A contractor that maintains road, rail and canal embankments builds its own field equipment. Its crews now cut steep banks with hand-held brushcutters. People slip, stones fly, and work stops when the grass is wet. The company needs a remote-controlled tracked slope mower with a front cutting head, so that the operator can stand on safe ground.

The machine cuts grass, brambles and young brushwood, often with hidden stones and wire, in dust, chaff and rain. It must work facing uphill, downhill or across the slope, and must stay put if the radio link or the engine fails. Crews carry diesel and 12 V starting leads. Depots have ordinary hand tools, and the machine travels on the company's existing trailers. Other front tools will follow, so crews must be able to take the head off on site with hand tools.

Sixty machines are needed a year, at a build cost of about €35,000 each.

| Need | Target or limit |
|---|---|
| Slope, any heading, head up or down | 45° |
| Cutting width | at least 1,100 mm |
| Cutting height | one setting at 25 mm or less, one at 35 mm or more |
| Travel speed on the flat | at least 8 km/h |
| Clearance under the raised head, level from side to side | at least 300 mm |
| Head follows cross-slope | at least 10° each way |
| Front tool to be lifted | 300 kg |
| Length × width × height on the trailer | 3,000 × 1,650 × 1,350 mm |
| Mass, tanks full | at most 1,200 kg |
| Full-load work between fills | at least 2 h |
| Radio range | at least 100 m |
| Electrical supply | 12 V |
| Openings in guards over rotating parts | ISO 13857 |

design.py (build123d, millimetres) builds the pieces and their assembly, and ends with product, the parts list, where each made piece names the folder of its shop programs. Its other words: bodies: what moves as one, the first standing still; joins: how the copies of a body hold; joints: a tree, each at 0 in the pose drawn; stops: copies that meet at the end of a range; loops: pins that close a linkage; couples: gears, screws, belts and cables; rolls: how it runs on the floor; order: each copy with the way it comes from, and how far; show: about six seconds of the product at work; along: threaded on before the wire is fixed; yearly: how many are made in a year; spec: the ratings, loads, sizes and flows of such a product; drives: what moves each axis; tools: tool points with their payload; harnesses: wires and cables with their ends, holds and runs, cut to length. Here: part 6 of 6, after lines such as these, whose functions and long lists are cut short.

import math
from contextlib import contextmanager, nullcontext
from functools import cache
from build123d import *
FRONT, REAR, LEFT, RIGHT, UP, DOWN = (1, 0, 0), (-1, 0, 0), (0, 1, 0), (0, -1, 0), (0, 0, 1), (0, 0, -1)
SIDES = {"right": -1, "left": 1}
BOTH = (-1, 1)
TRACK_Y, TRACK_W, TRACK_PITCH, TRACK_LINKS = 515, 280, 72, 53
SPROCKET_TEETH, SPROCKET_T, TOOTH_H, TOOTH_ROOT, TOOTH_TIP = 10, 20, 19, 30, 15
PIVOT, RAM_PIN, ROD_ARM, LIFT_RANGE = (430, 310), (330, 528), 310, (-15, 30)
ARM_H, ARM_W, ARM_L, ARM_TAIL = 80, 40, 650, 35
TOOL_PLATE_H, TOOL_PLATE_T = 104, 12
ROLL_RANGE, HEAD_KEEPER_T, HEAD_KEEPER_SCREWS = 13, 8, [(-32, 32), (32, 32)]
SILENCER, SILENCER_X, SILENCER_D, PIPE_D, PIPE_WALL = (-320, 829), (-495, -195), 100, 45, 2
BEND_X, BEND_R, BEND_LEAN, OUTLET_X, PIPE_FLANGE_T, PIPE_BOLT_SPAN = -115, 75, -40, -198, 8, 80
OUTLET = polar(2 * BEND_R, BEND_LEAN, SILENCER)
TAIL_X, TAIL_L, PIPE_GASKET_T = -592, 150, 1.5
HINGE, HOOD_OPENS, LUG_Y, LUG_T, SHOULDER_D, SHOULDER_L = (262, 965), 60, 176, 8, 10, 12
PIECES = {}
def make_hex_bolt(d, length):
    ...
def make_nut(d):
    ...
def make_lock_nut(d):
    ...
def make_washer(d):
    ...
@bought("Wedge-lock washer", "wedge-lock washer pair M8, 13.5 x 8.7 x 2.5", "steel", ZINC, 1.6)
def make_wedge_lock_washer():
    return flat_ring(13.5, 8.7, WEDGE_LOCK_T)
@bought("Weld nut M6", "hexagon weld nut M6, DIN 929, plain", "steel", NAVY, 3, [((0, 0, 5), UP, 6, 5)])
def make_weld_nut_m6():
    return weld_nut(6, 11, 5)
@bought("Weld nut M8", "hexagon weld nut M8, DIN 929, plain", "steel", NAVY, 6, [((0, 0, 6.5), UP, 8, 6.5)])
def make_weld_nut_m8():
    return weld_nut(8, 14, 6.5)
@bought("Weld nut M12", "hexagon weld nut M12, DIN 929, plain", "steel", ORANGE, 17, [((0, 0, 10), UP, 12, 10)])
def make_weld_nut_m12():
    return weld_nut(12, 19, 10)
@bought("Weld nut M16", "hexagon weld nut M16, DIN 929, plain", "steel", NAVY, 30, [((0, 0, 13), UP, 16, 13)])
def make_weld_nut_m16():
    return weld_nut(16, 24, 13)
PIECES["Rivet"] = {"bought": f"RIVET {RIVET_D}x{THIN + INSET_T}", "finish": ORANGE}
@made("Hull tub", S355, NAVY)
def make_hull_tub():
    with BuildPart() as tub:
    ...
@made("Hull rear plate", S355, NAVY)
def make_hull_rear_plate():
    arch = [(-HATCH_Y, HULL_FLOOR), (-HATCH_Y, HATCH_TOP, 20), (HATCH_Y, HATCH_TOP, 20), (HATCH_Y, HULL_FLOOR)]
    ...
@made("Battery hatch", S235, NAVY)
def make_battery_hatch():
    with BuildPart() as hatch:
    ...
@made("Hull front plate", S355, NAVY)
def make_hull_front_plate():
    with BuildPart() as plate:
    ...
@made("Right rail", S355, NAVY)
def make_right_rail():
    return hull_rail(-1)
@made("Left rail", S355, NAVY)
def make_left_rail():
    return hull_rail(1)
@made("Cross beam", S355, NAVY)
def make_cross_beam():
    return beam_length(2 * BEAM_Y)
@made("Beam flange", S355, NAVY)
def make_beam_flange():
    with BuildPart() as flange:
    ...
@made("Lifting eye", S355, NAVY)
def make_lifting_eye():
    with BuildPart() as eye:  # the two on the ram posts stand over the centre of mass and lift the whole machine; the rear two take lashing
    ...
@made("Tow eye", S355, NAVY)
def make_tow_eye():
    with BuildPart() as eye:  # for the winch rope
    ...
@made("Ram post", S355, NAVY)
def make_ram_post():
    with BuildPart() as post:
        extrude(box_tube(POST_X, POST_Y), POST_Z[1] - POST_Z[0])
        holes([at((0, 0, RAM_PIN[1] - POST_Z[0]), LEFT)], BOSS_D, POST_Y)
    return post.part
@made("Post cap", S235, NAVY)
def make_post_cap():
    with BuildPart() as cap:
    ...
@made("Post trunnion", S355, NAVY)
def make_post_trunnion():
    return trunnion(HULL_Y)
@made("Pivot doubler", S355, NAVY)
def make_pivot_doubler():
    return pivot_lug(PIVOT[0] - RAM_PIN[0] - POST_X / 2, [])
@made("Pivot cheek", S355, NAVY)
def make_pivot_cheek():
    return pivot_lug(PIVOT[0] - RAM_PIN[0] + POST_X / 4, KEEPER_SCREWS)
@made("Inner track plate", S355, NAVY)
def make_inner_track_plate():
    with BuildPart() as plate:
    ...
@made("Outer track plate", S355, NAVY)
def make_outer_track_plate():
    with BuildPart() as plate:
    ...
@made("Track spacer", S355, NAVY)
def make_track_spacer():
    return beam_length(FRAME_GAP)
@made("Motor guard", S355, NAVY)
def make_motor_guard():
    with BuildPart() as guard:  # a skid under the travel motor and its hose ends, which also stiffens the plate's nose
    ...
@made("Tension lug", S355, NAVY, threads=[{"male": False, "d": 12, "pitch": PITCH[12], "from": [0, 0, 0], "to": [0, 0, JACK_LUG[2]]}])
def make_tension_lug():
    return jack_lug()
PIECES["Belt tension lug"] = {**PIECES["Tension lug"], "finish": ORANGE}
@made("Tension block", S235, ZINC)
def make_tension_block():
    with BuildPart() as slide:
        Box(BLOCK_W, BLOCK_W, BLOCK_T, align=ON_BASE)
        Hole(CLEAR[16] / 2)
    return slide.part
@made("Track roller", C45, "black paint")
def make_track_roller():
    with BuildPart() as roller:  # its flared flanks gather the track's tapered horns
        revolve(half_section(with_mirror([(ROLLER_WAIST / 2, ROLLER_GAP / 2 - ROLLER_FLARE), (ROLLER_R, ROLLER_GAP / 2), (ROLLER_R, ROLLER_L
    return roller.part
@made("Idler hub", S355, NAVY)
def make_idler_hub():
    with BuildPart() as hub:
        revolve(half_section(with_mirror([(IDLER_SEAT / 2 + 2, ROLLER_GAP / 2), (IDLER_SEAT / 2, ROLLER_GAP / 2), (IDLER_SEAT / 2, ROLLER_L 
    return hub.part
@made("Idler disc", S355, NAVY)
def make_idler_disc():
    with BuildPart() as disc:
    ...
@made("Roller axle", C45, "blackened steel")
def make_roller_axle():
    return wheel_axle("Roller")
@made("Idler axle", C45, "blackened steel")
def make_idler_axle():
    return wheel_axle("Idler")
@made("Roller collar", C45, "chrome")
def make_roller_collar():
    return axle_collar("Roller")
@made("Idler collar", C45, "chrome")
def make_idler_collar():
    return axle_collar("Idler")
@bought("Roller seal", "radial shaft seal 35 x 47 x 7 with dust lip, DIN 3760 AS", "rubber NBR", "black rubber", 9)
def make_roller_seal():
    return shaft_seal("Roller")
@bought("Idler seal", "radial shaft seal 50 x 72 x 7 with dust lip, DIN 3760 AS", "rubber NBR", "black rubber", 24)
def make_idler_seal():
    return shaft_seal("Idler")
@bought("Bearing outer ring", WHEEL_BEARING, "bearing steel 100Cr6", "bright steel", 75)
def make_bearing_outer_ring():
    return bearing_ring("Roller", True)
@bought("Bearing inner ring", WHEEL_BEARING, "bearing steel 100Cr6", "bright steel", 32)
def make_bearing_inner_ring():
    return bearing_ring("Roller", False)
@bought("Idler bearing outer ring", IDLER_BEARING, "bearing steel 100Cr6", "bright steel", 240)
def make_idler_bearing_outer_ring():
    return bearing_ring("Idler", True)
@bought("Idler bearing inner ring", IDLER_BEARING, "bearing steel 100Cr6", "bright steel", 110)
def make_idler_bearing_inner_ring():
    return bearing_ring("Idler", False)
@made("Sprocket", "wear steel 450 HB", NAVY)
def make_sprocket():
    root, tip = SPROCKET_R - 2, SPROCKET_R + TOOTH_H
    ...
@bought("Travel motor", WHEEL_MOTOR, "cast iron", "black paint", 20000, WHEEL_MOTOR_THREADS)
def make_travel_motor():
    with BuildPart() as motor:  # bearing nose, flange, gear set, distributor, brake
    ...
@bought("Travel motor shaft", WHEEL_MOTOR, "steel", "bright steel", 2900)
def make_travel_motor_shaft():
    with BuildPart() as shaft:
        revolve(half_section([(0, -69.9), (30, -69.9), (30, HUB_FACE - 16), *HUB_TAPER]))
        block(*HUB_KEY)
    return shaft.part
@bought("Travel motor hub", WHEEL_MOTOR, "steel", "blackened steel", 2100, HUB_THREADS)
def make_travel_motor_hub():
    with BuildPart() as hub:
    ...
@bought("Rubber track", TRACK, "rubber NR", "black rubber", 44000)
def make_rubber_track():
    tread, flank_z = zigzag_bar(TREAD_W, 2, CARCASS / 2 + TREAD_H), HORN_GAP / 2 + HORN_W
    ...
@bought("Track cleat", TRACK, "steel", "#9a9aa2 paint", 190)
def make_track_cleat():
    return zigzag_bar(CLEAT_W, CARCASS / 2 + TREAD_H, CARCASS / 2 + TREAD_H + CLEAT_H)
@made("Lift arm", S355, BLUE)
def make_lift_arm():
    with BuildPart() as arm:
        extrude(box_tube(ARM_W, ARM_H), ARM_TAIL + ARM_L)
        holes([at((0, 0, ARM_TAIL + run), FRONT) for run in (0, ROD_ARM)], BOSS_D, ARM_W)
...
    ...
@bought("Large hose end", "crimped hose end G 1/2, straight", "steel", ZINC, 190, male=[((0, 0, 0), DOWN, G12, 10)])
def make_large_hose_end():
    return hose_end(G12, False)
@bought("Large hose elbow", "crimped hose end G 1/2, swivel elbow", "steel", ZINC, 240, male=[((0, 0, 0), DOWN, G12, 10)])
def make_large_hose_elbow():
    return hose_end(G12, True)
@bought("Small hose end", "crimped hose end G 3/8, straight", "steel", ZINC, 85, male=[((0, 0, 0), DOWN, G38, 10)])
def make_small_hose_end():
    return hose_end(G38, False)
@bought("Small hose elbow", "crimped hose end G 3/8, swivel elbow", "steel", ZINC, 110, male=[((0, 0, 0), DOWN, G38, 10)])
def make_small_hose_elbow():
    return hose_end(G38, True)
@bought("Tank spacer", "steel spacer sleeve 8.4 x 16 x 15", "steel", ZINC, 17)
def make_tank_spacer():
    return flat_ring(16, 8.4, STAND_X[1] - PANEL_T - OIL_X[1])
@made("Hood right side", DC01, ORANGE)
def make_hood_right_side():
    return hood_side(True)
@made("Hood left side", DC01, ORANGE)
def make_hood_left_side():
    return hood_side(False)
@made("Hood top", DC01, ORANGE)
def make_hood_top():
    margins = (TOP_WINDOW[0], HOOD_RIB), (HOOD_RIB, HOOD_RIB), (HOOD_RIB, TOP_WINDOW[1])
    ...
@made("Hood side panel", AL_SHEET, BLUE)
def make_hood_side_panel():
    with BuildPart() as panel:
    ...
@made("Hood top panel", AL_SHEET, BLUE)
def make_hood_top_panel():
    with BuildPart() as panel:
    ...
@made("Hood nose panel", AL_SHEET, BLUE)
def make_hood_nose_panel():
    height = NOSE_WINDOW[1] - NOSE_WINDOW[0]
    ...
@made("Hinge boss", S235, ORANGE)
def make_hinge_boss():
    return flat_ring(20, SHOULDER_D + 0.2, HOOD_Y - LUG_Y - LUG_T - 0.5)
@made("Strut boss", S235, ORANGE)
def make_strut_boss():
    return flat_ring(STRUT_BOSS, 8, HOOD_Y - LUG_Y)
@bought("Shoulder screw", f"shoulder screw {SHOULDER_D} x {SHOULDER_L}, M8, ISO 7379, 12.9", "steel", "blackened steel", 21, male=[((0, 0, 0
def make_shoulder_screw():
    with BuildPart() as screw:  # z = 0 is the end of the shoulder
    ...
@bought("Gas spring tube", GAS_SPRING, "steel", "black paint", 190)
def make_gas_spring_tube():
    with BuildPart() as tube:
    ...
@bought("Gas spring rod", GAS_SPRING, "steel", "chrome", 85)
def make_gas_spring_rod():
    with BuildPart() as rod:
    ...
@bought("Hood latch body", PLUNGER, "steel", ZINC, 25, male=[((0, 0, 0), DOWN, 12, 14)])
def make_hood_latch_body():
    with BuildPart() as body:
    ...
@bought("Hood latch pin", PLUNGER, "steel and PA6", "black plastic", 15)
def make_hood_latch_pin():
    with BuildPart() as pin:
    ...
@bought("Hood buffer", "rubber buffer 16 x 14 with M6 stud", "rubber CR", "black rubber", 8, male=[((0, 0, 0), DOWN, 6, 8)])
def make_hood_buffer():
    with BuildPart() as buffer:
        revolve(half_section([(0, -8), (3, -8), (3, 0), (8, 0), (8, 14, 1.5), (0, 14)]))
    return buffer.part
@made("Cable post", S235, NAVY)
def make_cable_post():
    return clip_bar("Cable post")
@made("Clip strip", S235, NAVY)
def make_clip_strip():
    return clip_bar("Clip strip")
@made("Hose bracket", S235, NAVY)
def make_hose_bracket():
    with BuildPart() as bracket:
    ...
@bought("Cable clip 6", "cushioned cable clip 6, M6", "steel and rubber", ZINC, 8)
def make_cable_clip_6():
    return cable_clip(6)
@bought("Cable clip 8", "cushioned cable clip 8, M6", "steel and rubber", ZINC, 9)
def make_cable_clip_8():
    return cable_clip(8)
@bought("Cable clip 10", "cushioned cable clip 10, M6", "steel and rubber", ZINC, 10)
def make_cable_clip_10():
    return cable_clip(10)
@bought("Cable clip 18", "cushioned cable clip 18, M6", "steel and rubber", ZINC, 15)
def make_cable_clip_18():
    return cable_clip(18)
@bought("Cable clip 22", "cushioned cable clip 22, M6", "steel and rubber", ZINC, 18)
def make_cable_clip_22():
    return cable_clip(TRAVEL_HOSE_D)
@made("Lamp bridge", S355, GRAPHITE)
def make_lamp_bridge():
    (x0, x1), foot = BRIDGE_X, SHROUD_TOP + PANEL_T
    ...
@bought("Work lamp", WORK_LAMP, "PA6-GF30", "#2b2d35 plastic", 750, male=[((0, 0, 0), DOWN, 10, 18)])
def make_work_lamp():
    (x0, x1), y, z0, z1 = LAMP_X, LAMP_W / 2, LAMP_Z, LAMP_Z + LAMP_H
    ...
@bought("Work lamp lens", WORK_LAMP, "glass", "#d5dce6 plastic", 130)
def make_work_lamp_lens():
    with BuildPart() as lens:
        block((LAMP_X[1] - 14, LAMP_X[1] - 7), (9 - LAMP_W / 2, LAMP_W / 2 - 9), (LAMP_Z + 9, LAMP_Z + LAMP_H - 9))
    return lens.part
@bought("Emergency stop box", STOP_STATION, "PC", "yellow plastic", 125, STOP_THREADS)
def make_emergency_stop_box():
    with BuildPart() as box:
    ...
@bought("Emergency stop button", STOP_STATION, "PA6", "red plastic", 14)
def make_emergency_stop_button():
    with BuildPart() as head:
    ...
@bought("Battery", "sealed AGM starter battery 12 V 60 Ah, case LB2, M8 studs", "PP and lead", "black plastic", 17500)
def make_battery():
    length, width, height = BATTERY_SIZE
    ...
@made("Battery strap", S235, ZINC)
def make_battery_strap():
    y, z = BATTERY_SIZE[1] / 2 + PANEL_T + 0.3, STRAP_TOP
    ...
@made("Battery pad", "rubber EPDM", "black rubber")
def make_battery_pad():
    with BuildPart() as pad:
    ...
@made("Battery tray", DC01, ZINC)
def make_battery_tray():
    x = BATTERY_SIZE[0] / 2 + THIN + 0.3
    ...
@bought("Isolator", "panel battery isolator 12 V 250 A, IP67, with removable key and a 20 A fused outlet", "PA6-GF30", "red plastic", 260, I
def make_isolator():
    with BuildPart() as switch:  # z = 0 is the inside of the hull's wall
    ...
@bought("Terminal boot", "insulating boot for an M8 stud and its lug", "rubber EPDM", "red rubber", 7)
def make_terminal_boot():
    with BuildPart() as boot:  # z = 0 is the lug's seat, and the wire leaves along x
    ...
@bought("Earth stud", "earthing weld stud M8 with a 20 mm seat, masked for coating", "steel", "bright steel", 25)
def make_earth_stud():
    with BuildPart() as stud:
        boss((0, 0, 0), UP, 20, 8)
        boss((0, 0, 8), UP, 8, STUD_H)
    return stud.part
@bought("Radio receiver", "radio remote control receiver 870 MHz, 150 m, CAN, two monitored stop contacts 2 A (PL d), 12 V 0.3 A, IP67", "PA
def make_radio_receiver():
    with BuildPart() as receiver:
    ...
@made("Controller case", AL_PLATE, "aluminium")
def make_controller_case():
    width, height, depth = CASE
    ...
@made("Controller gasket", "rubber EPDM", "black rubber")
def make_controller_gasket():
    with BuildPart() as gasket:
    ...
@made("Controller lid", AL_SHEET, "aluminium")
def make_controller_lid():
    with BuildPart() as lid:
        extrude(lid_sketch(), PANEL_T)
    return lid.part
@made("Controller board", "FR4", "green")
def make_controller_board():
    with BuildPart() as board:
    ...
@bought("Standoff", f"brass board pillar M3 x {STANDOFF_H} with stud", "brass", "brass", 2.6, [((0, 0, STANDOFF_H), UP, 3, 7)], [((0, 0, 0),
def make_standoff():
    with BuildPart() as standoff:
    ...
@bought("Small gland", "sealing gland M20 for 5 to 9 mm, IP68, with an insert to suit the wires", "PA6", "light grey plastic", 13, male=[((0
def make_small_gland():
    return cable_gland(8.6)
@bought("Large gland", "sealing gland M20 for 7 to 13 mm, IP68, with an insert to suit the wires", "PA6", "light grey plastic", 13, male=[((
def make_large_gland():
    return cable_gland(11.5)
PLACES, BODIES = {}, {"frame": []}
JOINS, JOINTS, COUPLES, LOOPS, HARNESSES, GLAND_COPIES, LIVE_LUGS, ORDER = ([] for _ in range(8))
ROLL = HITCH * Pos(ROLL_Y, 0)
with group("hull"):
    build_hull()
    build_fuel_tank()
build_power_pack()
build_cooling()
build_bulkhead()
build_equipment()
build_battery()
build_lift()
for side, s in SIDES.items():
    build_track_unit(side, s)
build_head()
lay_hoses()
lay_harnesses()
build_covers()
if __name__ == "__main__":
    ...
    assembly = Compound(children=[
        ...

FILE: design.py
        *[p * make_hex_bolt(6, 12) for p in PLACES["Hex bolt M6x12, thread lock"]],  # Hex bolt M6x12, thread lock
        *[p * make_hex_bolt(6, 16) for p in PLACES["Hex bolt M6x16, thread lock"]],  # Hex bolt M6x16, thread lock
        *[p * make_hex_bolt(6, 25) for p in PLACES["Hex bolt M6x25, thread lock"]],  # Hex bolt M6x25, thread lock
        *[p * make_hex_bolt(8, 12) for p in PLACES["Hex bolt M8x12, thread lock"]],  # Hex bolt M8x12, thread lock
        *[p * make_hex_bolt(8, 16) for p in PLACES["Hex bolt M8x16"]],  # Hex bolt M8x16
        *[p * make_hex_bolt(8, 16) for p in PLACES["Hex bolt M8x16, thread lock"]],  # Hex bolt M8x16, thread lock
        *[p * make_hex_bolt(8, 20) for p in PLACES["Hex bolt M8x20"]],  # Hex bolt M8x20
        *[p * make_hex_bolt(8, 25) for p in PLACES["Hex bolt M8x25"]],  # Hex bolt M8x25
        *[p * make_hex_bolt(8, 35) for p in PLACES["Hex bolt M8x35"]],  # Hex bolt M8x35
        *[p * make_hex_bolt(10, 20) for p in PLACES["Hex bolt M10x20, thread lock"]],  # Hex bolt M10x20, thread lock
        *[p * make_hex_bolt(10, 25) for p in PLACES["Hex bolt M10x25, thread lock"]],  # Hex bolt M10x25, thread lock
        *[p * make_hex_bolt(10, 30) for p in PLACES["Hex bolt M10x30, thread lock"]],  # Hex bolt M10x30, thread lock
        *[p * make_hex_bolt(10, 90) for p in PLACES["Hex bolt M10x90, thread lock"]],  # Hex bolt M10x90, thread lock
        *[p * make_hex_bolt(12, 25) for p in PLACES["Hex bolt M12x25, thread lock"]],  # Hex bolt M12x25, thread lock
        *[p * make_hex_bolt(12, 30) for p in PLACES["Hex bolt M12x30, thread lock"]],  # Hex bolt M12x30, thread lock
        *[p * make_hex_bolt(12, 35) for p in PLACES["Hex bolt M12x35, thread lock"]],  # Hex bolt M12x35, thread lock
        *[p * make_hex_bolt(12, 65) for p in PLACES["Hex bolt M12x65"]],  # Hex bolt M12x65
        *[p * make_hex_bolt(12, 80) for p in PLACES["Hex bolt M12x80"]],  # Hex bolt M12x80
        *[p * make_hex_bolt(12, 110) for p in PLACES["Hex bolt M12x110"]],  # Hex bolt M12x110
        *[p * make_hex_bolt(14, 35) for p in PLACES["Hex bolt M14x35, thread lock"]],  # Hex bolt M14x35, thread lock
        *[p * make_hex_bolt(16, 35) for p in PLACES["Hex bolt M16x35, thread lock"]],  # Hex bolt M16x35, thread lock
        *[p * make_hex_bolt(16, 60) for p in PLACES["Hex bolt M16x60, thread lock"]],  # Hex bolt M16x60, thread lock
        *[p * make_lock_nut(6) for p in PLACES["Lock nut M6"]],  # Lock nut M6
        *[p * make_lock_nut(8) for p in PLACES["Lock nut M8"]],  # Lock nut M8
        *[p * make_lock_nut(10) for p in PLACES["Lock nut M10"]],  # Lock nut M10
        *[p * make_lock_nut(12) for p in PLACES["Lock nut M12"]],  # Lock nut M12
        *[p * make_nut(12) for p in PLACES["Nut M12"]],  # Nut M12
        *[p * make_washer(10) for p in PLACES["Washer M10"]],  # Washer M10
        *[p * make_washer(12) for p in PLACES["Washer M12"]],  # Washer M12
    ])


def travel(distance):
    return {"roll": distance, **{f"{side} sprocket": 360 * distance / (SPROCKET_TEETH * TRACK_PITCH) for side in SIDES}}


product = {
    "name": "Remote-controlled tracked slope mower",
    "yearly": 60,
    "pieces": {name: PIECES[name] for name in PLACES},
    "bodies": BODIES,
    "joins": JOINS,
    "joints": JOINTS,
    "loops": LOOPS,
    "couples": COUPLES,
    "stops": [*({"joint": "lift", "at": end, "between": ["Lift cylinder rod-1", "Lift cylinder-1"]} for end in LIFT_RANGE),
              *({"joint": "head", "at": s * ROLL_RANGE, "between": ["Hitch plate-1", "Roll stop-1"]} for s in BOTH),
              {"joint": "hood", "at": 0, "between": ["Hood top-1", "Hood buffer-1"]},
              {"joint": "hood", "at": HOOD_OPENS, "between": ["Gas spring rod-1", "Gas spring tube-1"]}],
    "drives": [*({"joint": f"{side} sprocket", "by": [f"Travel motor-{k}", f"Travel motor shaft-{k}"], "rated": 700, "peak": 1200, "speed": 1300, "brake": True} for k, side in enumerate(SIDES, 1)),
               {"joint": "lift", "by": ["Lift cylinder-1", "Lift cylinder rod-1"], "rated": 4200, "peak": 5200, "speed": 15, "brake": True},  # both rams at 180 bar, braked by the load-holding valve; one is named
               {"joint": "cutter motor", "by": ["Cutter motor-1", "Cutter motor shaft-1"], "rated": 80, "peak": 97, "speed": 15600},
               {"joint": "crankshaft", "by": ["Engine block-1", "Crankshaft-1"], "rated": 88, "peak": 105, "speed": 18000}],
    "tools": [{"on": "Tool plate-1", "at": [PIVOT[0] + ARM_L + TOOL_PLATE_T, 0, PIVOT[1] + ARM_H / 2], "payload_kg": 300}],
    "rolls": {"along": FRONT, "wheels": [["ground roller", "Ground roller tube-1"]]},  # the head runs on this roller, the carrier on its two tracks
    # Rails: the 12 V 60 Ah battery, charged at 14.4 V by the engine's 55 A alternator, feeds through the isolator the starter, the engine's control unit
    #   and glow relay (Starter harness), and VBAT (20 A fuse, Power harness). Minus goes to the engine and on to the hull (Earth strap); the board's screws carry no net.
    #   VSAFE, 10 A fuse, 7.4 A at most, behind stop relays K1 and K2: six pump coils of 1 A (Q4 to Q9, Pumps harness); brake release, lower and raise coils of 1.2 A
    #   (Q1 to Q3, Valves harness); start relay and fuel solenoid (Q11, Q12, Rear harness). VLAMP, 7.5 A fuse: the work lamp (Q10, Rear harness).
    #   VLOGIC, 2 A fuse: the 5 V regulator, the receiver (CAN, Radio harness) and two stop loops, one for each relay (Rear harness). Each loop runs through a contact
    #   of the receiver, which opens on the transmitter's stop or on loss of its signal, and then through one of the stop button.
    #   Pump and lift coils are regulated by their current, and each coil's return is read back: one that is low unasked opens the relays.
    #   CAN to the engine (Rear harness) sets speed and preheat, and reports speed, oil pressure and coolant temperature; the pumps back off as the speed sags.
    #   The fuel level comes in by the Valves harness. Without VSAFE the pumps centre, the spring brakes close and the engine stops.
    "harnesses": HARNESSES,
    "order": ORDER,
    "show": [{"move": {**travel(600), "cutter motor": 1800, "crankshaft": 1800}, "seconds": 2.5, "steady": True},
             {"move": {"lift": 28, "cutter motor": 2520, "crankshaft": 2700}, "seconds": 1.5},
             {"move": {"head": 10, "crankshaft": 3150}, "seconds": 0.7},
             {"move": {**travel(0), "head": -10, "crankshaft": 4050}, "seconds": 1.5},
             {"move": {"head": 0, "crankshaft": 4320}, "seconds": 0.5},
             {"move": {"lift": 0, "cutter motor": 3240, "crankshaft": 5040}, "seconds": 1.2}],
    "spec": {"grams": 1000000,
             "size": [2680, 1470, 1210], "volts": 12, "mates": [["Sprocket-1", "PCD 112"]],
             "loads": [{"on": "Tool plate-1", "newtons": 3000, "way": DOWN, "at": list(ROLL.position)}, {"joint": "rotor", "newton_metres": 90}],
             "work": [{"drive": "cutter motor", "by": "fluid", "out": "rotor", "newtons": 60000, "rated": 80000}],  # torques in N mm
             "flows": [{"of": "exhaust gas", "bar": 0.1, "in": [OUTLET_X + 20, *OUTLET], "out": [TAIL_X + 10, *SILENCER], "bore": 10}]},
}
